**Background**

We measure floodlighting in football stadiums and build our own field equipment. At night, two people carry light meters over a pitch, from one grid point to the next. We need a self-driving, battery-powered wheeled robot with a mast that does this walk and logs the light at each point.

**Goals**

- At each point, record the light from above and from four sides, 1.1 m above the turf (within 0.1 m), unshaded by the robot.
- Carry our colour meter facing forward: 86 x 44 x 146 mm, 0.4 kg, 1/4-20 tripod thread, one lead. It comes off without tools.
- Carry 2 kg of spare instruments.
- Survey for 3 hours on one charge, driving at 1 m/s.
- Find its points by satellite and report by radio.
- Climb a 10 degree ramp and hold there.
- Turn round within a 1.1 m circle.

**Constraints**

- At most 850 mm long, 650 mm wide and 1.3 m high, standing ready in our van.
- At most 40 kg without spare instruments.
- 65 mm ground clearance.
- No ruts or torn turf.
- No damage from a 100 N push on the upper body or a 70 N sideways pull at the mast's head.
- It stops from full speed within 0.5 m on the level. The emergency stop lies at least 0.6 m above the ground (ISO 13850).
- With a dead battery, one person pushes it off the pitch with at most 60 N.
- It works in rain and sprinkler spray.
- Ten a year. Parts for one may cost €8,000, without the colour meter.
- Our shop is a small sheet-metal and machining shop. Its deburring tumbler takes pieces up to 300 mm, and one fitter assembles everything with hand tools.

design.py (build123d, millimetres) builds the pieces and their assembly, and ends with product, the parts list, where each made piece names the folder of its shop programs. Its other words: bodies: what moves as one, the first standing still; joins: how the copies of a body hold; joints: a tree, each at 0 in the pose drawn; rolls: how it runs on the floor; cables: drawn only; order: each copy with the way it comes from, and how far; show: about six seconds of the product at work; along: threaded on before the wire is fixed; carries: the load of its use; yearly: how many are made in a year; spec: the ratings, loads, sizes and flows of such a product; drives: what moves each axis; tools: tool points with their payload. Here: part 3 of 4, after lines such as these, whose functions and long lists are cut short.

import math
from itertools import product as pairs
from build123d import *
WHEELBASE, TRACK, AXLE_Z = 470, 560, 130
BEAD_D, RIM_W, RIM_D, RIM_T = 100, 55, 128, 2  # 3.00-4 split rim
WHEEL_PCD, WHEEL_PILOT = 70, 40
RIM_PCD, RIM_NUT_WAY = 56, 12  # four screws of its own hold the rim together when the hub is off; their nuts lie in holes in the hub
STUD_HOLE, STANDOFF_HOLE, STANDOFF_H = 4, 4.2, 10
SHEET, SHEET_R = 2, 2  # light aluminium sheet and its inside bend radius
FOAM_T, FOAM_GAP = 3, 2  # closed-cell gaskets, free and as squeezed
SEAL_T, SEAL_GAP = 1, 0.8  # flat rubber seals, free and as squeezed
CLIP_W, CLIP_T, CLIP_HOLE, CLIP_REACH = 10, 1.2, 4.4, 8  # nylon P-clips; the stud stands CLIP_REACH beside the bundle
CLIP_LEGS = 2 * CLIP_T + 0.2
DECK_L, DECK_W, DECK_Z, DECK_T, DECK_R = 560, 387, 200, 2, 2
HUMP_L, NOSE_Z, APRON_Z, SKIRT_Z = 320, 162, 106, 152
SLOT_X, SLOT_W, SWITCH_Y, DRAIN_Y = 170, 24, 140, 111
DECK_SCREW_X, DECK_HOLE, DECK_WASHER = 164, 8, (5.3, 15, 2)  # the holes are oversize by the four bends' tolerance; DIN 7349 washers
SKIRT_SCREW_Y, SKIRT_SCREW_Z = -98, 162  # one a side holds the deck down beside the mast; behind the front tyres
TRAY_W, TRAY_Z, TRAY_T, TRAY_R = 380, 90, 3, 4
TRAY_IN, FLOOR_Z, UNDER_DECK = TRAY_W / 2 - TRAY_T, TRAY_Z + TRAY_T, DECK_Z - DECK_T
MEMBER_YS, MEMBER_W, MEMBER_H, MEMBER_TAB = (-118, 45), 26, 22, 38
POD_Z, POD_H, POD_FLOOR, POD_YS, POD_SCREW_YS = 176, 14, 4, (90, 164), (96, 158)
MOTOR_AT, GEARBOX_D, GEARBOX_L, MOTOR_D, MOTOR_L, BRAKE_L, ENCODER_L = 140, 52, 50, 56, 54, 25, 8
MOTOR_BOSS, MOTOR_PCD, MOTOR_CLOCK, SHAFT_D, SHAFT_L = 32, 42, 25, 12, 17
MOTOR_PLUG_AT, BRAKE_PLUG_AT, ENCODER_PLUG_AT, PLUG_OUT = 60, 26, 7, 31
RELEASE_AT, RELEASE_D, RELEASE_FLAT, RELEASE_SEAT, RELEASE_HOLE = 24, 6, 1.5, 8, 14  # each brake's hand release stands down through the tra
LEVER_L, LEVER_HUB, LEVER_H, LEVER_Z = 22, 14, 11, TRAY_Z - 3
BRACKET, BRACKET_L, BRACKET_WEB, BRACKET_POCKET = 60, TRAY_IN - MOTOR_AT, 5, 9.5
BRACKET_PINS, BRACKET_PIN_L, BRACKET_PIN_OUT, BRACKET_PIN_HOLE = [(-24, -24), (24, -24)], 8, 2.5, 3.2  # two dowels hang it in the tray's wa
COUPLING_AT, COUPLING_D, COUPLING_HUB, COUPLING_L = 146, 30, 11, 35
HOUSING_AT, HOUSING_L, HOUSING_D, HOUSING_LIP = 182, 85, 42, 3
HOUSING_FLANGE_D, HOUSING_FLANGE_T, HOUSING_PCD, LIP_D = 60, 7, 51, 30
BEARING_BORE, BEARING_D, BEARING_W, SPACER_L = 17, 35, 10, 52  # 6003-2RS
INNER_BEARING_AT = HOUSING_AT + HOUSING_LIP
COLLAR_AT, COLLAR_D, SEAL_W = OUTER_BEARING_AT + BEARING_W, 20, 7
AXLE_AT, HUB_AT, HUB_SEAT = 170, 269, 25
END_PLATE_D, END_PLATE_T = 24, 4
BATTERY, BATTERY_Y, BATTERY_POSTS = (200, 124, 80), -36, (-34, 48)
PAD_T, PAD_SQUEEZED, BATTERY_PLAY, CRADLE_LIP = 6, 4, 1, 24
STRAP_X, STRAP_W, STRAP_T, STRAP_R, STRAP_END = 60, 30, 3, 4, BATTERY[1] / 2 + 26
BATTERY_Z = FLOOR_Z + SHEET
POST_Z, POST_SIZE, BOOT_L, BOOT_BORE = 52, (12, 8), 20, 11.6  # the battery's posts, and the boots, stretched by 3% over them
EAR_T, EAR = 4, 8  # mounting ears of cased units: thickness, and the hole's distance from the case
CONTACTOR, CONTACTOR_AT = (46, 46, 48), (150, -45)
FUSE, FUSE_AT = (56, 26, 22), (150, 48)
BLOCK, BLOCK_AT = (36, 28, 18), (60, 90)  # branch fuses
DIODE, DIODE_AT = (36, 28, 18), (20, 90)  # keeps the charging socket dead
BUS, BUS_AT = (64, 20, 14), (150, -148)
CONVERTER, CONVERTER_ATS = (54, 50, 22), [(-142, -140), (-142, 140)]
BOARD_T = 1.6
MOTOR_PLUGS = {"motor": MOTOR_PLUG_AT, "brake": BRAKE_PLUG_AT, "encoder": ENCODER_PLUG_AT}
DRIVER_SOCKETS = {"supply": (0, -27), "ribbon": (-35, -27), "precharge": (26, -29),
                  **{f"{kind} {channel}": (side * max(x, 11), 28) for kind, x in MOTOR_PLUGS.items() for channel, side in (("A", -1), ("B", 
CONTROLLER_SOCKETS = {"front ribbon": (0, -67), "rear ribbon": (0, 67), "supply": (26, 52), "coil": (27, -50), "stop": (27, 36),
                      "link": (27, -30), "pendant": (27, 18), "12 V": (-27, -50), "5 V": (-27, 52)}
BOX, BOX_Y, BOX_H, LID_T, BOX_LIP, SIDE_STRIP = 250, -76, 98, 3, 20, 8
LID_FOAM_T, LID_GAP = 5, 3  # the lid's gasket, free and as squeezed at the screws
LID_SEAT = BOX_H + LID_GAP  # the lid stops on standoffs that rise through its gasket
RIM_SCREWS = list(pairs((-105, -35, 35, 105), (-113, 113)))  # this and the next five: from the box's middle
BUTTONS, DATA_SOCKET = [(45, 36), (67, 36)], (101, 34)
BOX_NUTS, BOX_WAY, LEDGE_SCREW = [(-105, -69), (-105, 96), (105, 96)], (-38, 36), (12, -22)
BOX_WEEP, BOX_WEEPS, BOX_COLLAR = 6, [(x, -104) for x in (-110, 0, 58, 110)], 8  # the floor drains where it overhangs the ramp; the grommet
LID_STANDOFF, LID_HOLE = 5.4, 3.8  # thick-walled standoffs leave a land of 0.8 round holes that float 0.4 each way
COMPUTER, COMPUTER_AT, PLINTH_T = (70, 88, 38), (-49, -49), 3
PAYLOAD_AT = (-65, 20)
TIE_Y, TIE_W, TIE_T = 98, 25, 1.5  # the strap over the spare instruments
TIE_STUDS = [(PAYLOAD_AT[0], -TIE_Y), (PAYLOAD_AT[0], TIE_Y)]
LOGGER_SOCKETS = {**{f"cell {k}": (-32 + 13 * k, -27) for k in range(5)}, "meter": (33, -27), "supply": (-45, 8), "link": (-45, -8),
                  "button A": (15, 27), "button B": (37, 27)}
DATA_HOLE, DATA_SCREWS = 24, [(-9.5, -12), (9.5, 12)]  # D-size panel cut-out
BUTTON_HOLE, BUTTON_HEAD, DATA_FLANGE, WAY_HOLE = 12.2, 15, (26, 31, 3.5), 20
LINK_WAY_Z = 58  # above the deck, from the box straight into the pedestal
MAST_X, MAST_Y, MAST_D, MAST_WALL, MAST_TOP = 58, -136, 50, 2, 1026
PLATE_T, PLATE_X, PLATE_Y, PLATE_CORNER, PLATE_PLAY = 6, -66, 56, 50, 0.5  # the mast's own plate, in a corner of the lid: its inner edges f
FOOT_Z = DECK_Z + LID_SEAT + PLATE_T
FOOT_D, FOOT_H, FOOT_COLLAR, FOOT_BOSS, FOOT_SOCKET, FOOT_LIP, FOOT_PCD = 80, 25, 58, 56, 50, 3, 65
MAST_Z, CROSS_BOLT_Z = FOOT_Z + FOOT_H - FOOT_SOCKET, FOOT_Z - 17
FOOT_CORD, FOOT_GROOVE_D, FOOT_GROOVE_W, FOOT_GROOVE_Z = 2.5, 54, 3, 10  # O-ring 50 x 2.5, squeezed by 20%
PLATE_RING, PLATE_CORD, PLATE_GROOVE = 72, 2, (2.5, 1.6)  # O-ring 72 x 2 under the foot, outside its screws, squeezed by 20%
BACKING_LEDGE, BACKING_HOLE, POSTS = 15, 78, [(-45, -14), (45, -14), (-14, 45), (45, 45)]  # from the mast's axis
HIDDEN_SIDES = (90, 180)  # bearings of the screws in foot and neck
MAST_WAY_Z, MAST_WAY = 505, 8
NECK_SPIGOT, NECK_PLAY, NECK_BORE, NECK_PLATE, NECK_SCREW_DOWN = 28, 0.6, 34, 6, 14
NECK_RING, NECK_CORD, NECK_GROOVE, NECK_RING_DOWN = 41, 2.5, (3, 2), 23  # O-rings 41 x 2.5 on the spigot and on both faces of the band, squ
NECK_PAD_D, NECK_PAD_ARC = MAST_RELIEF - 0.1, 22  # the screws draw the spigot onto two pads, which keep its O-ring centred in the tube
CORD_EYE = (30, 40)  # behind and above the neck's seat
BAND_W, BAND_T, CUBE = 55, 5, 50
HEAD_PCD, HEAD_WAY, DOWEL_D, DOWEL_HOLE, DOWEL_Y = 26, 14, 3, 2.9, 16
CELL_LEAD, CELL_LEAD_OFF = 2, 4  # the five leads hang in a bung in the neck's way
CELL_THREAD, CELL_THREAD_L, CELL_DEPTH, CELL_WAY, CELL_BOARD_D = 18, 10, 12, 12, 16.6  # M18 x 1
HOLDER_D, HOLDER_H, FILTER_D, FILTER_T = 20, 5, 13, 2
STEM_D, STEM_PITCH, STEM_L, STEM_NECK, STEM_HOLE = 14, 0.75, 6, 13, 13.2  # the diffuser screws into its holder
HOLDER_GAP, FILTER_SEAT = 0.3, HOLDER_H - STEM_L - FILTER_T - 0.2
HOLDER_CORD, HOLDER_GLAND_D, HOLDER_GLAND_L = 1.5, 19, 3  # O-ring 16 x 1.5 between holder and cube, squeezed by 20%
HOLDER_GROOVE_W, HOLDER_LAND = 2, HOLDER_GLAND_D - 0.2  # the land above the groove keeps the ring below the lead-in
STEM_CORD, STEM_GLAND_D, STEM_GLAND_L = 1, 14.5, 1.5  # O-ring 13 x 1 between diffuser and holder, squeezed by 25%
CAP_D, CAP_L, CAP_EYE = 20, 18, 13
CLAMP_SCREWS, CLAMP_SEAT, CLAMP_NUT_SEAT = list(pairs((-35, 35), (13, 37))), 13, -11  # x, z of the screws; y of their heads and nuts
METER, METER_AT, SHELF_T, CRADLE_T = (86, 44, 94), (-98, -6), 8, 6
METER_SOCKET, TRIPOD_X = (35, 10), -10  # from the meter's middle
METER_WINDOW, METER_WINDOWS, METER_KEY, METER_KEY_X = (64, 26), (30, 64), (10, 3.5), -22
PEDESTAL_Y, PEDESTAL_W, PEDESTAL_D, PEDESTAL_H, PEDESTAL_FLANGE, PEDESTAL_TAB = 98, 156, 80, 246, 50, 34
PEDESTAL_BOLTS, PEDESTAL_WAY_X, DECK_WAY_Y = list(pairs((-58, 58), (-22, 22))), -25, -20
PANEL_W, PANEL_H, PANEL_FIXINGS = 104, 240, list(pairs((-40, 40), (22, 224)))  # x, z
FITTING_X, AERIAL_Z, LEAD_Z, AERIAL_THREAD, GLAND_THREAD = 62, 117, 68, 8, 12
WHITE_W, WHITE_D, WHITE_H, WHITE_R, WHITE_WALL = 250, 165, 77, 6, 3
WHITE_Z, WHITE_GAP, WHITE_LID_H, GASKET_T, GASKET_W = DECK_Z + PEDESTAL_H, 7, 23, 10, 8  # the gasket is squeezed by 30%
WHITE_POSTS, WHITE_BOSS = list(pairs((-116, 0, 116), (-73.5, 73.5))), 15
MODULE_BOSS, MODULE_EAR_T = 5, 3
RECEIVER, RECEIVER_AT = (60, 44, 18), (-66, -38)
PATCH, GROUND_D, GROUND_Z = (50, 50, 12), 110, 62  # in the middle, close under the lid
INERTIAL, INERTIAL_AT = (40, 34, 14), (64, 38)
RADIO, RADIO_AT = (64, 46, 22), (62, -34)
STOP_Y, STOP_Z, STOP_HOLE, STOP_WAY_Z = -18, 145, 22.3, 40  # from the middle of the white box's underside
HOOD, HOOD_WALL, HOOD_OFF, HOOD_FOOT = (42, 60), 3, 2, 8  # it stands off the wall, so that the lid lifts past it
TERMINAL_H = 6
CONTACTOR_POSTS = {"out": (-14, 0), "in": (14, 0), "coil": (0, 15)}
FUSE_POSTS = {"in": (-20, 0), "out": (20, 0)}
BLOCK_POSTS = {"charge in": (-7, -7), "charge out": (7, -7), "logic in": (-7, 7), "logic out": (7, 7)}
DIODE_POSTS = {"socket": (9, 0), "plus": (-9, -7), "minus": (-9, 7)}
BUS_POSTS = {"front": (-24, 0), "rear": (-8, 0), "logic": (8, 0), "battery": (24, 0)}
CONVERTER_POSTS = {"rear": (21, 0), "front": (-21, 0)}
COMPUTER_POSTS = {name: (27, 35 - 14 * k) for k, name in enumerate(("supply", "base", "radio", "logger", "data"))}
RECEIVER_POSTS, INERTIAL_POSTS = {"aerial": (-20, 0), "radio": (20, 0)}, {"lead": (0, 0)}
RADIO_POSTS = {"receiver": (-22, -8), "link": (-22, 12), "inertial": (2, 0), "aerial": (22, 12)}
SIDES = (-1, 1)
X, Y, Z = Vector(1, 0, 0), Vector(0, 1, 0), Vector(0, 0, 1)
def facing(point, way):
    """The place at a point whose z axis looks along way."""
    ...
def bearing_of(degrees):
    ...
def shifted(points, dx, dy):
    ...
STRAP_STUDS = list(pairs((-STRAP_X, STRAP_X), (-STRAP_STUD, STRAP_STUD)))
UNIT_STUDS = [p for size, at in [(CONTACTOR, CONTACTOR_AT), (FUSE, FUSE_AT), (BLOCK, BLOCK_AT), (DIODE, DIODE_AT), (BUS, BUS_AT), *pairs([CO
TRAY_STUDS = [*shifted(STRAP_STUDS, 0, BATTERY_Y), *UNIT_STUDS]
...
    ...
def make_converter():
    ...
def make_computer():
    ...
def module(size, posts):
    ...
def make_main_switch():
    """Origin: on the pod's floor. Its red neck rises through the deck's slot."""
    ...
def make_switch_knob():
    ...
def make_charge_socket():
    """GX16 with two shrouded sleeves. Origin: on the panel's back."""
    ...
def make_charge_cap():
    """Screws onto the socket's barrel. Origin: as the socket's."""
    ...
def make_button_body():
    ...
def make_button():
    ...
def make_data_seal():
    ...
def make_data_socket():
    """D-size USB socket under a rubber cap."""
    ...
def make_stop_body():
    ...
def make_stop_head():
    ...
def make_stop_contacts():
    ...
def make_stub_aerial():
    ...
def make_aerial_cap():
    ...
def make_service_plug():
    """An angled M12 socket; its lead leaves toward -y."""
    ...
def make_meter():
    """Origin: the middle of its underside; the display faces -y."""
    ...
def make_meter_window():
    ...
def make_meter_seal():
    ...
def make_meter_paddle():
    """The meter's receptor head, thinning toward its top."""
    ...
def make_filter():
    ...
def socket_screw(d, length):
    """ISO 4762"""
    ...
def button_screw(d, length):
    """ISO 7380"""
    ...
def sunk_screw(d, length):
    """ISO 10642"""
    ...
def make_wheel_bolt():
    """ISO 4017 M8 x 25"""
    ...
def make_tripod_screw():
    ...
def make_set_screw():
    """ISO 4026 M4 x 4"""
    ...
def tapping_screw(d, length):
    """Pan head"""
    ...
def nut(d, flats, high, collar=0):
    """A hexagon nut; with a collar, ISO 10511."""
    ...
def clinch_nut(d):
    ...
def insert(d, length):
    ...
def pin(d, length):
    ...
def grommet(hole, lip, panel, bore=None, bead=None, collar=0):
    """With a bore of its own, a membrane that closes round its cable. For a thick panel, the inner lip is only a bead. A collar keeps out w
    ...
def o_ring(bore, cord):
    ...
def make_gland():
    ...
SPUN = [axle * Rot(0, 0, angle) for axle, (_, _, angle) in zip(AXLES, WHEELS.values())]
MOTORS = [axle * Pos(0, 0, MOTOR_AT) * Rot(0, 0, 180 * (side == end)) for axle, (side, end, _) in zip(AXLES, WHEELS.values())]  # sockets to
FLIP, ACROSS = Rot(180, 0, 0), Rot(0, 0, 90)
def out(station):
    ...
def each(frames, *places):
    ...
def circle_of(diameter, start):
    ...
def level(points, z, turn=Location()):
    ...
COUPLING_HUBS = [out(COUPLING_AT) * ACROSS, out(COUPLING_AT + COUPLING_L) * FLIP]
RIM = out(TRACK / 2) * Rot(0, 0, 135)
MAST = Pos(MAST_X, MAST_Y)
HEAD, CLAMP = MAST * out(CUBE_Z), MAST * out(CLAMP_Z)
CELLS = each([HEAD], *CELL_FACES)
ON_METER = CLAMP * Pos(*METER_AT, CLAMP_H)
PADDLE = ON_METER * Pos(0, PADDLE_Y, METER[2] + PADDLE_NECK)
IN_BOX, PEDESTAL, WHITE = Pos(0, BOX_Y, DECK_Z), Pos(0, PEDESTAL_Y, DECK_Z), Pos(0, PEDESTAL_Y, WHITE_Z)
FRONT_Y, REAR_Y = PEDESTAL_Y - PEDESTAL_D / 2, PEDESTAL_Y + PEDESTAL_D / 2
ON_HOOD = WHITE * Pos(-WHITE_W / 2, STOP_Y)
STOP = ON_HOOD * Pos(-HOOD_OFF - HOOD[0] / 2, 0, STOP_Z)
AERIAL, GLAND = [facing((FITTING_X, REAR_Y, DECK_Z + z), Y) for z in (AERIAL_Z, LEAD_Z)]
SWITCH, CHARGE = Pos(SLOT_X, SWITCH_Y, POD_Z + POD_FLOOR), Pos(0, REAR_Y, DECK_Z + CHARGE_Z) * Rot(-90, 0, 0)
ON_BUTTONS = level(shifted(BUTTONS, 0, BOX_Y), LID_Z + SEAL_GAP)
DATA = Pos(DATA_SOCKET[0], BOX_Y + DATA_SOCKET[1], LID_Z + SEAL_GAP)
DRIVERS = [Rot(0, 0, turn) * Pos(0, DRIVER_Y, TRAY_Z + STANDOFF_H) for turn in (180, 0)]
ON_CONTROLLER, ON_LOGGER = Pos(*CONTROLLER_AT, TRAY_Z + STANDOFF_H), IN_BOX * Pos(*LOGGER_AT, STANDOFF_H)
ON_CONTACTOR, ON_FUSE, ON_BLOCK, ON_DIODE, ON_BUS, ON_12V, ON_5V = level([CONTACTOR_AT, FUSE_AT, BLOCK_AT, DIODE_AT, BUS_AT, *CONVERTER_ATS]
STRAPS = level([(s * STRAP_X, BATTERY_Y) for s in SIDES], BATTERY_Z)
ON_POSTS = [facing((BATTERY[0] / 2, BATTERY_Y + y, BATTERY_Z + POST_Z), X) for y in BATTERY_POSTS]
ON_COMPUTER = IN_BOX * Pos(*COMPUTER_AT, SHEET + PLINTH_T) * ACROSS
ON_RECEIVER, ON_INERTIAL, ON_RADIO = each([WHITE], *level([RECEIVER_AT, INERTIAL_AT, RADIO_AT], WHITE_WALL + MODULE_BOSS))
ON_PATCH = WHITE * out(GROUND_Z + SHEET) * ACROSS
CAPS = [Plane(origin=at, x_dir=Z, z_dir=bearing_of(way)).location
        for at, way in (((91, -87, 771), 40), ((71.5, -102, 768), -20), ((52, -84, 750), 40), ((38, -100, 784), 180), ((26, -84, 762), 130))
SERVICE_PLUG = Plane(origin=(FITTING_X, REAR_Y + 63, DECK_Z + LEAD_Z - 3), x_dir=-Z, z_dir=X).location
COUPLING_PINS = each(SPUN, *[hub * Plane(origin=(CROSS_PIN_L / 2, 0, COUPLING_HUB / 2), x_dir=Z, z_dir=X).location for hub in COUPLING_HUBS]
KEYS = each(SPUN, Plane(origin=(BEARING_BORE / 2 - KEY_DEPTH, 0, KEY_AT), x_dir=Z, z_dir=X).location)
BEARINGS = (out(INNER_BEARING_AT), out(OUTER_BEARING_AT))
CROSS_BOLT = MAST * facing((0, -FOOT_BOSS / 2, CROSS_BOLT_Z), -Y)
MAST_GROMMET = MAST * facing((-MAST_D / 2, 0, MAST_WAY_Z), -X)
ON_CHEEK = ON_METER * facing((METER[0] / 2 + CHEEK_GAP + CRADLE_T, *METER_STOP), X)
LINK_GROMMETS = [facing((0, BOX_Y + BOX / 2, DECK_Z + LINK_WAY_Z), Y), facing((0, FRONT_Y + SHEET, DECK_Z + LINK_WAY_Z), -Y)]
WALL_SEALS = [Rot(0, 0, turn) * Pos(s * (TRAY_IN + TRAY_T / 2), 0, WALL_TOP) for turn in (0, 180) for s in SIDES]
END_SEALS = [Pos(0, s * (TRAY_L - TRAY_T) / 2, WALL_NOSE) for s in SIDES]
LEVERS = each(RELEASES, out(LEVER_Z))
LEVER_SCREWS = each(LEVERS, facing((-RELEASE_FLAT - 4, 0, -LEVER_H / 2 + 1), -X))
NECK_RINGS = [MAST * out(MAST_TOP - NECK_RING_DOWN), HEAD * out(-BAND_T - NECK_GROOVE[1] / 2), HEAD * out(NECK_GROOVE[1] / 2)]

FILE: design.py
CLIPS_OF = {d: [name for name, clip in CLIPS.items() if clip[1] == d] for d in (6, 8, 10, 12)}
SHIMS = [Plane(origin=(s * TRAY_W / 2, SKIRT_SCREW_Y, SKIRT_SCREW_Z), x_dir=s * Y, z_dir=s * X).location for s in SIDES]
NECK_SCREWS = [MAST * facing(bearing_of(a) * MAST_D / 2 + Z * (MAST_TOP - NECK_SCREW_DOWN), bearing_of(a)) for a in HIDDEN_SIDES]
PANEL_SCREWS = [facing((x, y, DECK_Z + z), way) for y, way in ((FRONT_Y, -Y), (REAR_Y + SHEET, Y)) for x, z in PANEL_FIXINGS]
STUDS = [*level(TRAY_STUDS, TRAY_Z), *each([IN_BOX], *level(BOX_STUDS, 0))]
STUD_NUTS = [*level(shifted(STRAP_STUDS, 0, BATTERY_Y), BATTERY_Z + STRAP_T), *level(UNIT_STUDS, FLOOR_Z + EAR_T), *each([IN_BOX], *level(BOX_STUDS, SHEET + PLINTH_T + EAR_T))]
STANDOFFS = [*level(TRAY_STANDOFFS, TRAY_Z), *each([IN_BOX], *level(BOX_STANDOFFS, 0))]
M5_NUTS = [*each([IN_BOX], *level(BOX_NUTS, SHEET)), *each([PEDESTAL], *level(PEDESTAL_BOLTS, SHEET), *level(PEDESTAL_BOLTS, PEDESTAL_H - SHEET, FLIP)),
           *each(SKIRT_SCREWS, out(TRAY_IN - DECK_W / 2) * FLIP)]


def copies(piece, places):
    return [place * piece for place in places]


if __name__ == "__main__":
    assembly = Compound(children=[
        out(TRAY_Z) * make_tray(),  # Tray-1
        out(DECK_Z) * make_deck(),  # Deck-1
        *copies(make_cross_member(), level([(0, y) for y in MEMBER_YS], UNDER_DECK)),  # Cross member
        *copies(sunk_screw(3, 8), SIDE_SCREW_PLACES),  # Side screw
        *copies(make_wall_seal(), WALL_SEALS),  # Wall seal
        *copies(make_end_seal(), END_SEALS),  # End seal
        *copies(ring(*DECK_WASHER), level(DECK_SCREWS, NOSE_Z)),  # Deck washer
        *copies(button_screw(5, 12), level(DECK_SCREWS, NOSE_Z + DECK_WASHER[2])),  # Deck screw
        *copies(button_screw(5, 10), SKIRT_SCREWS),  # Skirt screw
        *copies(make_skirt_shim(), SHIMS),  # Skirt shim
        *copies(button_screw(5, 8), level(UNDER_SCREWS, UNDER_DECK, FLIP)),  # Under screw
        *copies(button_screw(5, 12), each([MAST], *level(POSTS, UNDER_DECK, FLIP))),  # Post foot screw
        *copies(pin(4, 15), STUDS),  # Clinch stud
        *copies(nut(4, 7, 3.2, 1.8), STUD_NUTS),  # Stud nut
        *copies(ring(3, STANDOFF_HOLE, STANDOFF_H), STANDOFFS),  # Clinch standoff
        *copies(button_screw(3, 8), each(STANDOFFS, out(STANDOFF_H + BOARD_T))),  # Board screw
        *copies(pin(4, 12), [place * out(-sheet) for place, _, sheet in CLIPS.values()]),  # Clip stud
        *copies(nut(4, 7, 3.2, 1.8), [place * out(CLIP_LEGS) for place, _, _ in CLIPS.values()]),  # Clip nut
        *copies(make_cable_clip(6), [CLIPS[name][0] for name in CLIPS_OF[6]]),  # Cable clip 6 mm
        *copies(make_cable_clip(8), [CLIPS[name][0] for name in CLIPS_OF[8]]),  # Cable clip 8 mm
        *copies(make_cable_clip(10), [CLIPS[name][0] for name in CLIPS_OF[10]]),  # Cable clip 10 mm
        *copies(make_cable_clip(12), [CLIPS[name][0] for name in CLIPS_OF[12]]),  # Cable clip 12 mm

        *copies(make_gearbox(), MOTORS),  # Gearbox
        *copies(make_motor(), MOTORS),  # Motor
        *copies(make_brake(), MOTORS),  # Brake
        *copies(make_encoder(), MOTORS),  # Encoder
        *copies(make_brake_release(), LEVERS),  # Brake release
        *copies(grommet(RELEASE_HOLE, 2, TRAY_T, bore=RELEASE_D + 0.2), each(RELEASES, out(FLOOR_Z))),  # Release grommet
        *copies(make_release_lever(), LEVERS),  # Release lever
        *copies(make_set_screw(), LEVER_SCREWS),  # Lever screw
        *copies(make_output_shaft(), each(SPUN, out(MOTOR_AT) * ACROSS)),  # Output shaft
        *copies(make_motor_bracket(), each(AXLES, out(MOTOR_AT))),  # Motor bracket

        *copies(pin(DOWEL_D, BRACKET_PIN_L), each(AXLES, *level(BRACKET_PINS, TRAY_IN + BRACKET_PIN_OUT - BRACKET_PIN_L))),  # Bracket dowel
        *copies(sunk_screw(3, 8), BRACKET_SCREW_PLACES),  # Bracket screw
        *copies(socket_screw(5, 12), each(each(AXLES, out(MOTOR_AT + BRACKET_WEB)), *circle_of(MOTOR_PCD, MOTOR_CLOCK))),  # Motor screw
        *copies(make_coupling_hub(), each(SPUN, *COUPLING_HUBS)),  # Coupling hub
        *copies(make_coupling_spider(), each(SPUN, out(COUPLING_AT + COUPLING_HUB))),  # Coupling spider
        *copies(make_coupling_pin(), COUPLING_PINS),  # Coupling pin
        *copies(make_bearing_housing(), each(AXLES, out(HOUSING_AT))),  # Bearing housing
        *copies(socket_screw(5, 20), each(each(AXLES, out(TRAY_W / 2 + HOUSING_FLANGE_T)), *circle_of(HOUSING_PCD, 45))),  # Housing screw
        *copies(ring(22.9, BEARING_D, BEARING_W, 0.3), each(AXLES, *BEARINGS)),  # Bearing outer ring
        *copies(ring(BEARING_BORE, 22.8, BEARING_W), each(SPUN, *BEARINGS)),  # Bearing inner ring
        *copies(make_bearing_spacer(), each(AXLES, out(INNER_BEARING_AT + BEARING_W))),  # Bearing spacer
        *copies(make_inner_spacer(), each(SPUN, out(INNER_BEARING_AT + BEARING_W))),  # Inner spacer
        *copies(make_bore_circlip(), each(AXLES, out(COLLAR_AT))),  # Bore circlip
        *copies(make_shaft_seal(), each(AXLES, out(HOUSING_AT + HOUSING_L) * FLIP)),  # Shaft seal
        *copies(make_axle(), each(SPUN, out(AXLE_AT))),  # Axle
        *copies(make_axle_circlip(), each(SPUN, out(INNER_BEARING_AT - 1))),  # Axle circlip
        *copies(make_key(), KEYS),  # Key
        *copies(make_hub(), each(SPUN, out(HUB_AT))),  # Hub
        *copies(make_end_plate(), each(SPUN, out(HUB_AT + HUB_SEAT))),  # End plate
        *copies(button_screw(6, 16), each(SPUN, out(HUB_AT + HUB_SEAT + END_PLATE_T))),  # End screw
        *copies(rim_half(valve=True), each(SPUN, RIM)),  # Outer rim half
        *copies(rim_half(valve=False), each(SPUN, RIM * FLIP)),  # Inner rim half
        *copies(make_tyre(), each(SPUN, RIM)),  # Tyre
        *copies(make_inner_tube(), each(SPUN, RIM)),  # Inner tube
        *copies(make_wheel_bolt(), each(each(SPUN, out(TRACK / 2 + RIM_T)), *circle_of(WHEEL_PCD, 0))),  # Wheel bolt
        *copies(nut(8, 13, 6.8, 2.4), each(each(SPUN, out(HUB_AT) * FLIP), *circle_of(WHEEL_PCD, 0))),  # Wheel nut
        *copies(button_screw(5, 12), each(each(SPUN, out(TRACK / 2 + RIM_T)), *circle_of(RIM_PCD, 45))),  # Rim screw
        *copies(nut(5, 8, 4.7, 1.5), each(each(SPUN, out(TRACK / 2 - RIM_T) * FLIP), *circle_of(RIM_PCD, 45))),  # Rim nut

        Pos(0, BATTERY_Y, FLOOR_Z) * make_battery_cradle(),  # Battery cradle-1
        *copies(make_battery_pad(), each(STRAPS, out(BATTERY[2] + PAD_SQUEEZED - PAD_T))),  # Battery pad
        Pos(0, BATTERY_Y, BATTERY_Z) * make_battery(),  # Battery-1
        *copies(make_terminal_boot(), ON_POSTS),  # Terminal boot
        *copies(make_battery_strap(), STRAPS),  # Battery strap
        ON_FUSE * make_fuse_holder(),  # Fuse holder-1
        ON_BLOCK * make_fuse_block(),  # Fuse block-1
        ON_DIODE * make_charge_diode(),  # Charge diode-1
        ON_CONTACTOR * make_contactor(),  # Contactor-1
        ON_BUS * make_bus_bar(),  # Bus bar-1
        ON_12V * make_converter(),  # Converter 12 V-1
        ON_5V * make_converter(),  # Converter 5 V-1
        *copies(make_driver_board(), DRIVERS),  # Driver board
        ON_CONTROLLER * make_controller_board(),  # Controller board-1
        Pos(SLOT_X, SWITCH_Y, POD_Z) * make_switch_pod(),  # Switch pod-1
        Pos(SLOT_X, SWITCH_Y, UNDER_DECK - FOAM_GAP) * make_pod_gasket(),  # Pod gasket-1
        *copies(insert(3, 5), [*each(POD_SCREW_PLACES, out(-TRAY_T)), *each(NECK_SCREWS, out((NECK_PAD_D - MAST_D) / 2 - 0.1))]),  # Insert M3
        SWITCH * make_main_switch(),  # Main switch-1
        SWITCH * make_switch_knob(),  # Main switch knob-1
        SWITCH * out(-POD_FLOOR - 4) * nut(22, 26, 4),  # Main switch nut-1

        IN_BOX * make_black_box(),  # Black box-1
        IN_BOX * out(BOX_H) * make_lid_gasket(),  # Lid gasket-1
        IN_BOX * out(LID_SEAT) * make_box_lid(),  # Box lid-1
        *copies(ring(3, LID_STANDOFF, SHEET + LID_GAP), each([IN_BOX], *level([*RIM_SCREWS, LEDGE_SCREW], BOX_H - SHEET))),  # Lid standoff
        *copies(clinch_nut(3), each(MEMBER_SCREW_PLACES, out(-TRAY_T - SHEET) * FLIP)),  # Clinch nut M3
        *copies(clinch_nut(5), M5_NUTS),  # Clinch nut M5
        *copies(button_screw(3, 8), [*each([IN_BOX], *level(LID_SCREWS, LID_SEAT + LID_T)), *each([DATA], *level(DATA_SCREWS, 2))]),  # Lid screw
        IN_BOX * Pos(*BOX_WAY, SHEET) * grommet(WAY_HOLE, 2.5, SHEET + DECK_T, bead=0.9, collar=BOX_COLLAR),  # Box grommet-1
        *copies(grommet(WAY_HOLE, 2.5, SHEET, bore=3.5), LINK_GROMMETS),  # Link grommet
        ON_COMPUTER * out(-PLINTH_T) * make_computer_plinth(),  # Computer plinth-1
        ON_COMPUTER * make_computer(),  # Computer-1
        ON_LOGGER * make_logger_board(),  # Logger board-1
        *copies(make_button_body(), ON_BUTTONS),  # Button body
        *copies(make_button(), ON_BUTTONS),  # Button
        *copies(nut(12, 14, 3), each(ON_BUTTONS, out(-SEAL_GAP - LID_T - 3))),  # Button nut
        *copies(ring(12, BUTTON_HEAD, SEAL_T), each(ON_BUTTONS, out(-SEAL_GAP))),  # Button seal
        DATA * out(-SEAL_GAP) * make_data_seal(),  # Data seal-1
        DATA * make_data_socket(),  # Data socket-1
        *copies(pin(4, 12), each([IN_BOX], *level(TIE_STUDS, LID_SEAT))),  # Lid stud
        IN_BOX * Pos(PAYLOAD_AT[0], 0, LID_SEAT + LID_T) * make_instrument_strap(),  # Instrument strap-1
        *copies(nut(4, 7, 3.2, 1.8), each([IN_BOX], *level(TIE_STUDS, LID_SEAT + LID_T + TIE_T))),  # Lid nut

        IN_BOX * out(BOX_H - SHEET) * make_backing_plate(),  # Backing plate-1
        IN_BOX * out(LID_SEAT) * make_mast_plate(),  # Mast plate-1
        *copies(button_screw(3, 10), each([IN_BOX], *level(PLATE_SCREWS, LID_SEAT + PLATE_T))),  # Plate screw
        *copies(make_mast_post(), each([MAST], *level(POSTS, DECK_Z + SHEET))),  # Mast post
        *copies(sunk_screw(5, 16), each([MAST], *level(POSTS, FOOT_Z))),  # Post screw
        MAST * out(FOOT_Z - PLATE_GROOVE[1] / 2) * o_ring(PLATE_RING, PLATE_CORD),  # Foot O-ring-1
        MAST * out(FOOT_Z) * make_mast_foot(),  # Mast foot-1
        MAST * out(FOOT_Z + FOOT_GROOVE_Z + FOOT_GROOVE_W / 2) * o_ring(MAST_D, FOOT_CORD),  # Mast O-ring-1
        *copies(socket_screw(4, 12), each([MAST * out(FOOT_Z - PLATE_T) * FLIP], *circle_of(FOOT_PCD, 45))),  # Foot screw
        MAST * out(MAST_Z) * make_mast_tube(),  # Mast tube-1
        CROSS_BOLT * socket_screw(5, 65),  # Cross bolt-1
        CROSS_BOLT * out(-FOOT_BOSS) * FLIP * nut(5, 8, 4.7, 1.5),  # Cross nut-1
        *copies(make_set_screw(), each([MAST * out(FOOT_Z)], *FOOT_GRUBS)),  # Set screw
        MAST_GROMMET * grommet(MAST_WAY, 1.5, MAST_WALL, bore=3),  # Mast grommet-1
        MAST * out(MAST_TOP) * make_neck(),  # Neck-1
        *copies(button_screw(3, 8), NECK_SCREWS),  # Neck screw
        *copies(o_ring(NECK_RING, NECK_CORD), NECK_RINGS),  # Neck O-ring
        HEAD * out(-BAND_T) * make_neck_bung(),  # Neck bung-1
        HEAD * out(-BAND_T) * make_red_band(),  # Red band-1
        HEAD * make_sensor_cube(),  # Sensor cube-1
        HEAD * Pos(0, DOWEL_Y, -9) * pin(DOWEL_D, 16),  # Dowel-1
        *copies(socket_screw(3, 20), each([HEAD * out(-BAND_T - NECK_PLATE) * FLIP], *circle_of(HEAD_PCD, 45))),  # Head screw
        *copies(make_cell_board(), each(CELLS, out(-CELL_DEPTH))),  # Cell board
        *copies(make_cell_holder(), CELLS),  # Cell holder
        *copies(o_ring(16, HOLDER_CORD), each(CELLS, out(HOLDER_GROOVE_W / 2 - HOLDER_GLAND_L))),  # Holder O-ring
        *copies(o_ring(STEM_NECK, STEM_CORD), each(CELLS, out(HOLDER_H - STEM_GLAND_L / 2))),  # Diffuser O-ring
        *copies(make_filter(), each(CELLS, out(FILTER_SEAT))),  # Filter
        *copies(make_diffuser(), each(CELLS, out(HOLDER_H))),  # Diffuser
        *copies(make_dust_cap(), CAPS),  # Dust cap

        CLAMP * make_clamp_arm(),  # Clamp arm-1
        CLAMP * make_clamp_cap(),  # Clamp cap-1
        *copies(socket_screw(4, 30), [CLAMP * facing((x, CLAMP_SEAT, z), Y) for x, z in CLAMP_SCREWS]),  # Clamp screw
        *copies(nut(4, 7, 3.2, 1.8), each([CLAMP], *CLAMP_NUTS)),  # Clamp nut
        ON_METER * make_meter(),  # Colour meter-1
        *copies(make_meter_window(), [ON_METER * Pos(0, 3 - METER[1] / 2, z) * Rot(90, 0, 0) for z in METER_WINDOWS]),  # Meter window
        ON_METER * facing((METER_KEY_X, 2 - METER[1] / 2, METER_WINDOWS[1]), -Y) * pin(*METER_KEY),  # Meter key-1
        PADDLE * make_meter_seal(),  # Meter head ring-1
        PADDLE * out(3) * make_meter_paddle(),  # Meter head-1
        ON_METER * Pos(TRIPOD_X, 0, -SHELF_T) * FLIP * make_tripod_screw(),  # Tripod screw-1
        ON_CHEEK * insert(4, CRADLE_T),  # Cheek insert-1
        ON_CHEEK * button_screw(4, 8),  # Meter screw-1

        PEDESTAL * make_left_post(),  # Left post-1
        PEDESTAL * Rot(0, 0, 180) * make_right_post(),  # Right post-1
        Pos(0, FRONT_Y + 2 * SHEET, DECK_Z) * Rot(90, 0, 0) * make_front_panel(),  # Front panel-1
        Pos(0, REAR_Y + SHEET, DECK_Z) * Rot(90, 0, 0) * make_rear_panel(),  # Rear panel-1
        *copies(clinch_nut(4), each(PANEL_SCREWS, out(-2 * SHEET) * FLIP)),  # Clinch nut M4
        *copies(button_screw(4, 8), PANEL_SCREWS),  # Panel screw
        PEDESTAL * Pos(PEDESTAL_WAY_X, DECK_WAY_Y) * grommet(WAY_HOLE, 2.5, DECK_T),  # Deck grommet-1
        CHARGE * make_charge_socket(),  # Charge socket-1
        CHARGE * out(SHEET) * nut(16, 18, 2),  # Charge socket nut-1
        CHARGE * make_charge_cap(),  # Charge cap-1
        AERIAL * make_stub_aerial(),  # Stub aerial-1
        AERIAL * make_aerial_cap(),  # Aerial cap-1
        AERIAL * out(-SHEET - 3) * nut(AERIAL_THREAD, 11, 3),  # Aerial nut-1
        GLAND * make_gland(),  # Gland-1
        GLAND * out(-SHEET - 4.5) * nut(GLAND_THREAD, 15, 4.5),  # Gland nut-1
        SERVICE_PLUG * make_service_plug(),  # Pendant plug-1

        WHITE * make_white_box(),  # White box-1
        *copies(insert(4, 8), each([WHITE], *level(WHITE_POSTS, WHITE_H + WHITE_GAP), *HOOD_INSERTS)),  # Insert M4
        *copies(ring(5.3, 10, 1), each([WHITE], *level(PEDESTAL_BOLTS, WHITE_WALL))),  # White box washer
        *copies(button_screw(5, 10), each([WHITE], *level(PEDESTAL_BOLTS, WHITE_WALL + 1))),  # White box screw
        ON_RECEIVER * module(RECEIVER, RECEIVER_POSTS),  # Satellite receiver-1
        WHITE * out(GROUND_Z) * make_ground_plate(),  # Ground plate-1
        ON_PATCH * module(PATCH, {}),  # Satellite aerial-1
        *copies(tapping_screw(2.9, 13), each([WHITE], *level(PATCH_SCREWS, GROUND_Z + SHEET + MODULE_EAR_T))),  # Aerial screw
        ON_INERTIAL * module(INERTIAL, INERTIAL_POSTS),  # Inertial unit-1
        ON_RADIO * module(RADIO, RADIO_POSTS),  # Radio-1
        *copies(tapping_screw(2.9, 9.5), each([WHITE], *level(MODULE_SCREWS, WHITE_WALL + MODULE_BOSS + MODULE_EAR_T))),  # Module screw
        WHITE * out(WHITE_H) * make_white_box_gasket(),  # White box gasket-1
        WHITE * out(WHITE_H + WHITE_GAP) * make_white_lid(),  # White lid-1
        *copies(socket_screw(4, 25), each([WHITE], *level(WHITE_POSTS, WHITE_H + WHITE_GAP + WHITE_LID_H - 6))),  # White lid screw

        ON_HOOD * make_stop_housing(),  # Stop housing-1
        *copies(button_screw(4, 12), each(each([WHITE], *HOOD_INSERTS), out(HOOD_OFF + HOOD_WALL))),  # Stop housing screw
        ON_HOOD * facing(Z * STOP_WAY_Z, -X) * grommet(MAST_WAY, 1.5, WHITE_WALL, bore=3, bead=0.9),  # Stop grommet-1
        STOP * make_stop_body(),  # Stop button body-1
        STOP * make_stop_head(),  # Stop button head-1
        STOP * out(-HOOD_WALL - 6) * nut(22, 26, 6),  # Stop button nut-1
        STOP * make_stop_contacts(),  # Stop contacts-1
    ])



def lead(d, colour, *corners):
    """A cable along straight runs, bent at each corner to a radius of 3.2 d."""
    points = [Vector(c) for c in corners]
    ways = [(b - a).normalized() for a, b in zip(points, points[1:])]
    through = [(points[0], ways[0])]
    for corner, before, after in zip(points[1:], ways, ways[1:]):
        back = 3.2 * d * math.tan(math.radians(before.get_angle(after) / 2))
        through += [(corner - before * back, before), (corner + after * back, after)]
    through.append((points[-1], ways[-1]))
    return {"d": d, "finish": colour, "through": [["chassis", list(p), list(way)] for p, way in through]}


def over(start, end, z, *via):
    """Corners of a run that rises from one terminal to the height z and comes down on another."""
    return [start, (start.X, start.Y, z), *[(*p, z)[:3] for p in via], (end.X, end.Y, z), end]


def terminals(place, sockets, high):
    return {name: (place * Pos(x, y, high)).position for name, (x, y) in sockets.items()}


def held(name, seat, *stations):
    """Corners of a lead that runs through a clip: its seat (x, z) from the bundle's middle, at stations along it."""
    place, d, _ = CLIPS[name]
    return [(place * Pos(seat[0] - d / 2 - CLIP_REACH, y, seat[1] + d / 2 + CLIP_T)).position for y in stations]

def harness():
    red, yellow, black, grey = "red plastic", "yellow plastic", "black rubber", "grey rubber"
    contactor, fuse, block, diode, bus, volts12, volts5, computer, receiver, inertial, radio = [
        terminals(place, posts, size[2] + TERMINAL_H) for place, posts, size in (
            (ON_CONTACTOR, CONTACTOR_POSTS, CONTACTOR), (ON_FUSE, FUSE_POSTS, FUSE), (ON_BLOCK, BLOCK_POSTS, BLOCK), (ON_DIODE, DIODE_POSTS, DIODE), (ON_BUS, BUS_POSTS, BUS),
            (ON_12V, CONVERTER_POSTS, CONVERTER), (ON_5V, CONVERTER_POSTS, CONVERTER), (ON_COMPUTER, COMPUTER_POSTS, COMPUTER), (ON_RECEIVER, RECEIVER_POSTS, RECEIVER),
            (ON_INERTIAL, INERTIAL_POSTS, INERTIAL), (ON_RADIO, RADIO_POSTS, RADIO))]
    front, rear, controller, logger = [terminals(place, sockets, BOARD_T + 2) for place, sockets in (
        *pairs(DRIVERS, [DRIVER_SOCKETS]), (ON_CONTROLLER, CONTROLLER_SOCKETS), (ON_LOGGER, LOGGER_SOCKETS))]
    minus, plus = [(post * out(POST_SIZE[1])).position for post in ON_POSTS]
    switch_in, switch_out = [SWITCH.position + (0, s * 5.5, -42) for s in SIDES]
    charge, patch = (CHARGE * out(-7.5)).position, (ON_PATCH * Pos(0, PATCH[1] / 2, PATCH[2] / 2)).position
    pole = X * 3.6  # half the pitch of a driver's supply plug
    inlet_pole, coil_pitch = Y * 2, Y * 2.5  # half the pitch of the controller's supply plug, and the pitch of its coil plug; pin 1 of each is toward the front
    box_way = shifted(((-1, -3.5), (-1, 1.5), (3.5, 3.5)), BOX_WAY[0], BOX_Y + BOX_WAY[1])
    deck_way = shifted(((-4, -2), (0, 4), (2, -3)), PEDESTAL_WAY_X, PEDESTAL_Y + DECK_WAY_Y)
    right_way, front_way, rear_way = shifted(((-4, -1), (3, -3), (1, 4)), PEDESTAL_WAY_X, PEDESTAL_Y)
    in_box, in_white, link_z, stop_z = 268, WHITE_Z + 50, DECK_Z + LINK_WAY_Z, WHITE_Z + STOP_WAY_Z

    def rising(way, low, high):
        return [(*way, low), (*way, high)]

    def off(start, z):
        return [start, (start.X, start.Y, z)]

    def onto(end, z):
        return off(end, z)[::-1]

    def at_height(z, *points):
        return [(x, y, z) for x, y in points]

    def stop_terminal(block, end):
        return (STOP * Pos(5 * block, 12 * end, -47)).position

    cables = [  # from the battery to the drivers
        lead(5, red, plus, plus + X * 22, *onto(fuse["in"], plus.Z)),
        lead(5, black, minus, minus + X * 25, *onto(bus["battery"], minus.Z)),
        lead(5, red, *off(fuse["out"], 140), (150, 92, 140), (150, 116, 120), *onto(switch_in, 120)),
        lead(5, red, *off(switch_out, 119), (135, 146, 114), *held("trunk rear", (0.5, 2.4), 17, -20), *held("trunk middle", (2.3, 2.5), 16, -20),
             (117, -36, 161), *onto(contactor["in"], 170)),
        lead(4, red, *off(contactor["out"], 160), (116, -49, 171), *held("trunk middle", (3.5, -1.8), -46, 10), *held("trunk rear", (2.4, -2.1), -2, 37),
             *held("rear supply", (-2.5, -0.4), -10), (47, 117, 124), *onto(rear["supply"] + pole, 137)),
        lead(4, black, *off(bus["rear"], 128), (119, -148, 129), *held("trunk front", (-0.2, -1.8), -25, 10), *held("trunk middle", (-1.6, -2.8), -17, 14),
             *held("trunk rear", (-2.2, -1.9), -13, 34), *held("rear supply", (2.7, -1.7), -7), (49, 113, 121), (12, 113, 126), *onto(rear["supply"] - pole, 126)),
        lead(4, red, *off(contactor["out"], 172), (116, -102, 166), *held("front left", (-2, 1.9), 17, -6), *onto(front["supply"] - pole, 144)),
        lead(4, black, *off(bus["front"], 138), *held("front left", (2.5, 1.4), 29, -39), *onto(front["supply"] + pole, 128)),
    ]
    cables += [  # the branches
        lead(4, red, *over(fuse["out"], block["charge in"], 146)),
        lead(2.5, red, *over(block["charge out"], diode["plus"], 128, (45, 106))),
        lead(2.5, black, *off(diode["minus"], 136), *held("rear left", (-0.2, 1.4), 20, -39), *held("trunk middle", (-2.1, 4.3), 39, 1),
             *held("trunk front", (1.9, 1.8), 6, -16), (111, -137, 127), *onto(bus["logic"], 124)),
        lead(4, red, *off(switch_out, 116), (134, 135, 123), *held("rear supply", (0.6, 2.6), 16, -10), (60, 112, 138), *onto(block["logic in"], 137)),
        lead(2.5, red, *off(block["logic out"], 128), *held("rear right", (3.6, 2.1), -61, 16), *onto(controller["supply"] - inlet_pole, 134)),
        lead(2.5, black, *off(bus["logic"], 129), (106, -142, 126), *held("trunk front", (-1.1, 1.8), -15, 9), *held("trunk middle", (-3.1, 0.1), -17, 37),
             *held("rear left", (0.3, -1.4), -36, 13), *held("rear right", (4.3, -0.8), -10, 13), (-95, 32, 132), *onto(controller["supply"] + inlet_pole, 126)),
        lead(3.5, grey, *off(contactor["coil"], 160), (125, -96, 156), *held("front left", (-0.1, -2.4), 35, -9), *held("front right", (0.4, -3), 7, -49),
             *onto(controller["coil"] - coil_pitch / 2, 152)),
        lead(1.5, red, *off(controller["coil"] + coil_pitch, 130), (-107, -60, 130), *held("front right", (3.3, 0.5), -43, 10),
             *onto(front["precharge"], 129)),  # from the coil plug's third pin
        lead(3, grey, *over(controller["12 V"], volts12["front"], 138)),
        lead(3, grey, *over(controller["5 V"], volts5["rear"], 138)),
        lead(5, grey, *off(controller["front ribbon"], 139), *held("front right", (-0.4, 1.9), -48, 18), (-6, -107, 148), *onto(front["ribbon"], 154)),
        lead(5, grey, *off(controller["rear ribbon"], 138), *held("rear right", (-0.1, 3), 31, -25), *onto(rear["ribbon"], 143)),
    ]
    for motor, driver in zip(MOTORS, (front, front, rear, rear)):
        for d, (kind, station) in zip((4.5, 2.5, 3.5), MOTOR_PLUGS.items()):
            plug = (motor * Pos(PLUG_OUT, 0, station - MOTOR_AT)).position
            socket = min((driver[f"{kind} {channel}"] for channel in "AB"), key=lambda p: abs(p.X - plug.X))
            cables.append(lead(d, black, plug, *onto(socket, AXLE_Z)))
    cables += [  # six leads go from the tray straight up through the deck's two grommets
        lead(3, red, *off(volts12["rear"], 150), (-123, -81, 175), *held("top", (1.5, 0), -25, 11), *rising(box_way[0], 192, in_box), *onto(computer["supply"], in_box)),
        lead(3, grey, *off(controller["link"], 186), *held("top", (-1.5, 0), -20), *rising(box_way[1], 186, in_box + 5), *onto(computer["base"], in_box + 5)),
        lead(3, red, *off(volts5["front"], 150), *held("rear right", (-4.2, 0.7), 35, -21), (-34, 33, 187), *rising(box_way[2], 186, 240), *onto(logger["supply"], 240)),
        lead(3, yellow, *off(controller["stop"], 145), *held("rear right", (-2.8, -3), 23, -32), *rising(deck_way[0], 150, 225), *held("pedestal", (-2.5, 0), 20, -20),
             *rising(right_way, 370, stop_z), *at_height(stop_z, (-100, STOP.position.Y), (-130, STOP.position.Y)), *onto(stop_terminal(0, 1), stop_z)),
        lead(4, black, *off(controller["pendant"], 137), *held("rear right", (1.1, -3.5), 49, -35), *rising(deck_way[1], 150, DECK_Z + LEAD_Z),
             *at_height(DECK_Z + LEAD_Z, (FITTING_X, deck_way[1][1]), (FITTING_X, REAR_Y + 30)), (SERVICE_PLUG * Pos(0, -20, -3)).position),
        lead(5, black, *off(diode["socket"], 160), *rising(deck_way[2], 160, 235), *held("pedestal", (1.5, 0), 14, -20), *rising((0, 109), 346, charge.Z), charge),
    ]
    cables += [  # on the deck alone
        lead(3.5, black, *off(computer["radio"], link_z + 4), *at_height(link_z, (-56, 28), (0, 28), (0, 92)), *rising(front_way, 330, in_white + 5), *onto(radio["link"], in_white + 5)),
        lead(1.5, yellow, *over(stop_terminal(-1, -1), stop_terminal(1, -1), stop_z + 48)),
        lead(2.5, black, (AERIAL * out(-12)).position, (FITTING_X, 102, DECK_Z + AERIAL_Z), *rising(rear_way, 425, in_white + 7), *onto(radio["aerial"], in_white + 7)),
        lead(2.5, black, patch, patch - X * 20, *onto(receiver["aerial"], patch.Z)),
        lead(4, grey, *over(receiver["radio"], radio["receiver"], in_white, (0, 52))),
        lead(4, grey, *over(inertial["lead"], radio["inertial"], in_white)),
        lead(3, grey, *over(logger["link"], computer["logger"], 265)),
    ]
    # The lid's leads lie in loops, so that it lifts by 200 and is laid aside
    cables.append(lead(3.5, black, *over((DATA * out(-26)).position, computer["data"], 261, (DATA_SOCKET[0], 20), (-28, 20))))
    for ((place, name), s), z in zip(pairs(zip(ON_BUTTONS, "AB"), SIDES), (277, 274, 271, 268)):
        tab, socket = (place * Pos(2.5 * s, 0, -23)).position, logger[f"button {name}"] + X * s
        cables.append(lead(1.4, red, *over(tab, socket, z, (-25, tab.Y), (-25, 34), (socket.X, 34))))

    def drip_loop(way, low, seat, turn, high, socket):
        """From the mast down to a clip on the box's floor, and up again to the logger's socket."""
        start, end = held("box", seat, -24, turn)
        return [(*way, low), start, end, (end.X, end.Y, high), *onto(logger[socket], high)]

    middle = (HEAD * out(CUBE / 2)).position
    loops = [(206, (2.7, -0.7), 21, 240), (210, (2.2, 1.8), 17, 236), (218, (0, 3), 13, 231), (210, (-2.4, 1.6), 14, 228), (215, (0.3, 0.3), 19, 233)]
    for k, (cell, loop) in enumerate(zip(CELLS, loops)):  # these are plugged in under the open lid, once the mast stands
        way = (cell.position - middle).normalized()
        x, y, _ = middle + way * CELL_LEAD_OFF
        cables.append(lead(CELL_LEAD, grey, middle + way * 11, *([middle + way * CELL_LEAD_OFF] if abs(way.Z) < 0.5 else []), (x, y, MAST_TOP - 50),
                           (x + 11, y, MAST_TOP - 150), *drip_loop((x + 11, y), *loop, f"cell {k}")))  # to one side of the cross bolt
    socket = (ON_METER * Pos(*METER_SOCKET)).position
    cables.append(lead(3, black, socket, (socket.X, socket.Y, 590), (5, socket.Y, 568), (0, socket.Y, 538), (9, MAST_Y, MAST_WAY_Z), (MAST_X - 11, MAST_Y, MAST_WAY_Z),
                       *drip_loop((MAST_X - 11, MAST_Y), 204, (-1.3, -2.1), 25, 244, "meter")))
    eye = (MAST * Pos(0, CORD_EYE[0], MAST_TOP + CORD_EYE[1])).position
    for cap in CAPS:
        cables.append(lead(1.2, "black nylon", eye, eye + (4, 1, -2), eye + (4, 2, -110), (cap * Pos(CAP_EYE + 1.25)).position))
    return cables


# ======== Product

def named(piece, *numbers):
    return [f"{piece}-{k}" for k in numbers]


def first(piece, count, start=1):
    return named(piece, *range(start, start + count))


def of_wheel(k, piece, count=1):
    return first(piece, count, k * count + 1)


def way_of(place):
    return (place * out(1)).position - place.position


def put(what, way=Z, travel=60):
    return {"put": [what] if isinstance(what, str) else what, "from": list(way), "travel": travel}


def along(what, *moves):
    return {"put": what, "path": [list(move) for move in moves]}


def group(name, start, *steps):
    return {"group": name, "steps": [{"put": [start] if isinstance(start, str) else start}, *steps]}


def clip_parts(name):
    """The stud, the band and the nut of one cable clip."""
    k, d = list(CLIPS).index(name) + 1, CLIPS[name][1]
    return f"Clip stud-{k}", f"Cable clip {d} mm-{CLIPS_OF[d].index(name) + 1}", f"Clip nut-{k}"


def clip_stud(name):
    return put(clip_parts(name)[0], -way_of(CLIPS[name][0]), 20)


def clip_steps(*names):
    return [put(copy, way_of(CLIPS[name][0]), 15) for name in names for copy in clip_parts(name)[1:]]


def release_steps(k):
    return [put(f"Release grommet-{k + 1}", -Z, 30), put(f"Release lever-{k + 1}", -Z, 30), put(f"Lever screw-{k + 1}", way_of(LEVER_SCREWS[k]), 20)]


def drive_steps(k, wheel):
    """Builds one wheel's motor and axle units, and fits them to the tray."""
    outward = way_of(AXLES[k])
    one = lambda *pieces: [f"{piece}-{k + 1}" for piece in pieces]
    hubs, pins = of_wheel(k, "Coupling hub", 2), of_wheel(k, "Coupling pin", 2)
    bearings = [list(pair) for pair in zip(of_wheel(k, "Bearing outer ring", 2), of_wheel(k, "Bearing inner ring", 2))]
    return [
        group(f"{wheel} motor unit", one("Gearbox", "Motor", "Brake", "Brake release", "Encoder", "Output shaft"), put(hubs[0], outward), put(pins[0], way_of(COUPLING_PINS[2 * k]), 40),
              put(one("Motor bracket"), outward), put(of_wheel(k, "Motor screw", 4), outward), put(of_wheel(k, "Bracket dowel", 2), outward, 20)),
        along([f"@{wheel} motor unit"], -3 * outward, 120 * Z), put(of_wheel(k, "Bracket screw", 2), outward),
        group(f"{wheel} axle unit", one("Bearing housing"), put(bearings[0], outward, 100), put(one("Bearing spacer", "Inner spacer"), outward, 100), put(bearings[1], outward),
              put(one("Bore circlip"), outward), put(one("Shaft seal"), outward), put(one("Axle"), outward, 120), put(one("Axle circlip"), -outward),
              put(hubs[1], -outward), put(pins[1], way_of(COUPLING_PINS[2 * k + 1]), 40), put(one("Coupling spider"), -outward)),
        put(f"@{wheel} axle unit", outward), put(of_wheel(k, "Housing screw", 4), outward, 90)]


def wheel_steps(k, wheel):
    outward = way_of(AXLES[k])
    return [put(f"Key-{k + 1}", way_of(KEYS[k]), 20),
            group(f"{wheel} wheel", [f"{piece}-{k + 1}" for piece in ("Outer rim half", "Inner rim half", "Tyre", "Inner tube")], put(of_wheel(k, "Rim screw", 4), outward, 80), put(of_wheel(k, "Rim nut", 4), -outward, 80), put(f"Hub-{k + 1}", -outward, 80),
                  put(of_wheel(k, "Wheel bolt", 4), outward, 80), put(of_wheel(k, "Wheel nut", 4), -outward)),
            put(f"@{wheel} wheel", outward, 100), put(f"End plate-{k + 1}", outward), put(f"End screw-{k + 1}", outward)]


def member_steps(k):
    sides = [(first("Clinch nut M3", 2, 1 + 4 * k + n), first("Side screw", 2, 1 + 4 * k + n), side * X) for n, side in zip((0, 2), SIDES)]
    return [group(f"cross member {k + 1}", f"Cross member-{k + 1}", *[along(nuts, -10 * way, -40 * Y) for nuts, _, way in sides]),
            put(f"@cross member {k + 1}"), *[put(screws, way, 80) for _, screws, way in sides]]


def cell_steps(k):
    way = way_of(CELLS[k])
    return [put(f"Cell board-{k + 1}", way, 30),
            group(f"diffuser {k + 1}", f"Diffuser-{k + 1}", put(f"Diffuser O-ring-{k + 1}", -way, 20)),
            group(f"cell {k + 1}", f"Cell holder-{k + 1}", put(f"Holder O-ring-{k + 1}", -way, 20), put(f"Filter-{k + 1}", way, 20), put(f"@diffuser {k + 1}", way, 20)),
            put(f"@cell {k + 1}", way, 30)]


def made(piece, material, finish, **more):
    return {piece: {"folder": piece.lower().replace(" ", "_"), "material": material, "finish": finish, **more}}


def bought(name, material, finish, grams, *threads, **more):
    return {"bought": name, "material": material, "finish": finish, "grams": grams, **({"threads": list(threads)} if threads else {}), **more}


def thread(male, d, pitch, start, end):
    return {"male": male, "d": d, "pitch": pitch, "from": list(start), "to": list(end)}


def axial(male, d, pitch, z0, z1):
    return thread(male, d, pitch, Z * z0, Z * z1)


def hinge(name, moves, place, **more):
    return {"name": name, "type": "hinge", "on": "chassis", "moves": moves, "at": list(place.position), "axis": list(way_of(place)), **more}


def push(name, place, travel):
    return {"name": name, "type": "slide", "on": "chassis", "moves": name, "at": list(place.position), "axis": list(-way_of(place)), "range": [0, travel]}


SHEET_ALLOY, BAR_ALLOY, BLACK = "aluminium 5052-H32", "aluminium 6061-T6", "#1b1c1e paint"
GEARMOTOR = ("brushless planetary gear motor 56 mm, 24 V 84 W 5 A, 40:1, 120 rpm, 7.3 N m, thermal switch, spring brake 0.15 N m released by 24 V 4 W or by a latching hand release, "
             "commutation encoder, cross-drilled 12 mm shaft")
WHEEL = "pneumatic wheel 3.00-4, 260 x 80, with inner tube on a split steel rim, 4 holes on 70, 150 kg"
MAIN_SWITCH, CHARGE_SOCKET = "rotary battery switch 22 mm, 48 V 50 A", "round charging socket with an M16 barrel, two shrouded female contacts, 7 A"
PUSH_BUTTON, STOP_BUTTON = "stainless momentary push button for a 12 mm hole, 2 A", "latching emergency stop button for a 22 mm hole, head 30, two NC contacts, 10 A"
COLOUR_METER, STUB_AERIAL = "hand-held spectral colour meter, 5 V 1 W, serial output", "bulkhead stub aerial 2.4 GHz, M8"
WHEEL_PIECES = {"Tyre": 1, "Inner tube": 1, "Outer rim half": 1, "Inner rim half": 1, "Wheel bolt": 4, "Wheel nut": 4, "Rim screw": 4, "Rim nut": 4, "Hub": 1, "Key": 1, "End plate": 1, "End screw": 1, "Axle": 1,
                "Axle circlip": 1, "Bearing inner ring": 2, "Coupling hub": 2, "Coupling spider": 1, "Coupling pin": 2, "Inner spacer": 1, "Output shaft": 1}
IN_TRAY_STUDS, IN_TRAY_STANDOFFS = len(TRAY_STUDS), len(TRAY_STANDOFFS)
CLIP_SHEETS = {**dict.fromkeys(FLOOR_CLIPS, "Tray-1"), **{name: f"Battery strap-{1 + ('left' in name)}" for name in STRAP_CLIPS}, "box": "Black box-1", "pedestal": "Front panel-1"}
POST_OF_BOLT = ["Right post-1" if x < 0 else "Left post-1" for x, _ in PEDESTAL_BOLTS]

product = {
    "name": "Stadium light-measuring rover",
    "yearly": 10,
    "pieces": {
        **made("Tray", SHEET_ALLOY, "aluminium"),
        **made("Deck", "stainless steel 304", "stainless steel"),
        **made("Cross member", SHEET_ALLOY, "aluminium"),
        **made("Switch pod", "PA12", "black plastic"),
        **made("Pod gasket", "foam", "black foam"),
        **made("Battery cradle", SHEET_ALLOY, "aluminium"),
        **made("Battery pad", "foam", "black foam"),
        **made("Battery strap", SHEET_ALLOY, "aluminium"),
        **made("Motor bracket", BAR_ALLOY, "aluminium"),
        **made("Bearing housing", BAR_ALLOY, "black anodised"),
        **made("Bearing spacer", BAR_ALLOY, "aluminium"),
        **made("Inner spacer", BAR_ALLOY, "aluminium"),
        **made("Axle", "stainless steel 303", "stainless steel"),
        **made("Hub", "steel C45", BLACK),
        **made("End plate", "steel C45", BLACK),
        **made("Black box", SHEET_ALLOY, BLACK),
        **made("Box lid", SHEET_ALLOY, BLACK),
        **made("Lid gasket", "foam", "black foam"),
        **made("Mast plate", SHEET_ALLOY, BLACK),
        **made("Backing plate", SHEET_ALLOY, "aluminium"),
        **made("Computer plinth", SHEET_ALLOY, "aluminium"),
        **made("Mast post", BAR_ALLOY, "aluminium"),
        **made("Mast foot", BAR_ALLOY, "black anodised"),
        **made("Mast tube", "aluminium 6063-T6", "black anodised"),
        **made("Neck", "PA12", "#26272a plastic"),
        **made("Red band", SHEET_ALLOY, "#d8432a anodised"),
        **made("Sensor cube", "acetal (POM)", "black plastic", threads=[thread(False, CELL_THREAD, 1, face.position, (face * out(-CELL_THREAD_L)).position) for face in CELL_FACES]),
        **made("Cell holder", "acetal (POM)", "black plastic", threads=[axial(True, CELL_THREAD, 1, -HOLDER_GLAND_L, 1.4 - CELL_THREAD_L),
                                                                         axial(False, STEM_D, STEM_PITCH, HOLDER_H - STEM_GLAND_L, HOLDER_H - STEM_L - 0.5)]),
        **made("Diffuser", "PTFE", "white plastic", threads=[axial(True, STEM_D, STEM_PITCH, -STEM_GLAND_L, -STEM_L)]),
        **made("Dust cap", "PA12", "#26272a plastic"),
        **made("Clamp arm", "PA12", "#26272a plastic"),
        **made("Clamp cap", "PA12", "#26272a plastic"),
        **made("Left post", SHEET_ALLOY, BLACK),
        **made("Right post", SHEET_ALLOY, BLACK),
        **made("Front panel", SHEET_ALLOY, BLACK),
        **made("Rear panel", SHEET_ALLOY, BLACK),
        **made("White box", "PA12", "white plastic"),
        **made("White box gasket", "foam", "black foam"),
        **made("White lid", "PA12", "white plastic"),
        **made("Ground plate", SHEET_ALLOY, "aluminium"),
        **made("Stop housing", "PA12", "yellow plastic"),
        **made("Driver board", "FR4", "green"),
        **made("Controller board", "FR4", "green"),
        **made("Logger board", "FR4", "green"),
        **made("Cell board", "FR4", "green"),

        "Tyre": bought(WHEEL, "rubber", "black rubber", 900),
        "Inner tube": bought(WHEEL, "butyl rubber", "black rubber", 180),
        "Outer rim half": bought(WHEEL, "steel DC01", "black paint", 300),
        "Inner rim half": bought(WHEEL, "steel DC01", "black paint", 300),
        "Gearbox": bought(GEARMOTOR, "steel", "steel", 580, *[thread(False, 5, 0.8, hole.position, hole.position - Z * 10) for hole in circle_of(MOTOR_PCD, MOTOR_CLOCK)]),
        "Motor": bought(GEARMOTOR, "zinc steel", "zinc steel", 520),
        "Brake": bought(GEARMOTOR, "zinc steel", "zinc steel", 200),
        "Brake release": bought(GEARMOTOR, "stainless steel 303", "stainless steel", 8),
        "Release lever": bought("pointer lever 29 x 11 for a 6 mm flatted shaft, M4 side thread", "aluminium", "black anodised", 6,
                                thread(False, 4, 0.7, (-LEVER_HUB / 2, 0, -LEVER_H / 2 + 1), (-RELEASE_FLAT, 0, -LEVER_H / 2 + 1))),
        "Release grommet": bought("rubber grommet for a 14 mm hole, 14 x 6, 3 mm panel", "rubber EPDM", "black rubber", 1.5, flexible=True),
        "Encoder": bought(GEARMOTOR, "PA6", "black plastic", 20),
        "Output shaft": bought(GEARMOTOR, "steel C45", "steel", 26),
        "Coupling hub": bought("jaw coupling hub 30 mm, bore 12, cross hole 4", "aluminium", "aluminium", 23),
        "Coupling pin": bought("slotted spring pin ISO 8752 4 x 24, heavy duty, 11.24 kN", "spring steel", "oiled spring steel", 1.411),
        "Coupling spider": bought("jaw coupling spider 30 mm, 98 Shore A, 12.5 N m rated, 25 N m peak", "TPU", "red plastic", 4),
        "Bearing outer ring": {"bought": "BEARING 6003"},
        "Bearing inner ring": {"bought": "BEARING 6003"},
        "Bore circlip": bought("bore circlip DIN 472 35 x 1.5, groove 37 x 1.6", "spring steel", "blackened spring steel", 3.3, flexible=True),
        "Axle circlip": bought("shaft circlip DIN 471 17 x 1, groove 16.2 x 1.1", "spring steel", "blackened spring steel", 0.8, flexible=True),
        "Shaft seal": bought("rotary shaft seal 20 x 35 x 7, type AS, nbr", "rubber", "black rubber", 10),
        "Key": bought("parallel key DIN6885 A 5 x 5 x 20, steel C45", "steel C45", "bright steel", 3.7),
        "Battery": bought("lithium iron phosphate battery 25.6 V 15 Ah, 40 A, with protection board and thermistor", "ABS", "#1f4f9c plastic", 3500),
        "Terminal boot": bought("push-on terminal boot for a 12 mm post, cable 5", "rubber EPDM", "black rubber", 2, flexible=True),
        **{f"Cable clip {d} mm": bought(f"nylon P-clip {d} mm, 10 wide, M4, black", "PA6", "black plastic", 0.35 + d / 20, flexible=True) for d in CLIPS_OF},
        "Fuse holder": bought("bolt-down fuse 40 A 58 V in its covered holder", "PA6", "black plastic", 60),
        "Fuse block": bought("covered blade fuse block, two separate ways, with fuses of 7.5 A and 5 A, 58 V", "PA6", "black plastic", 30),
        "Charge diode": bought("potted ideal-diode module, 60 V 10 A", "PA6", "black plastic", 30),
        "Contactor": bought("contactor 50 A, coil 24 V 3 W", "PA6", "grey plastic", 190),
        "Bus bar": bought("covered bus bar 100 A, four posts", "PA6", "black plastic", 70),
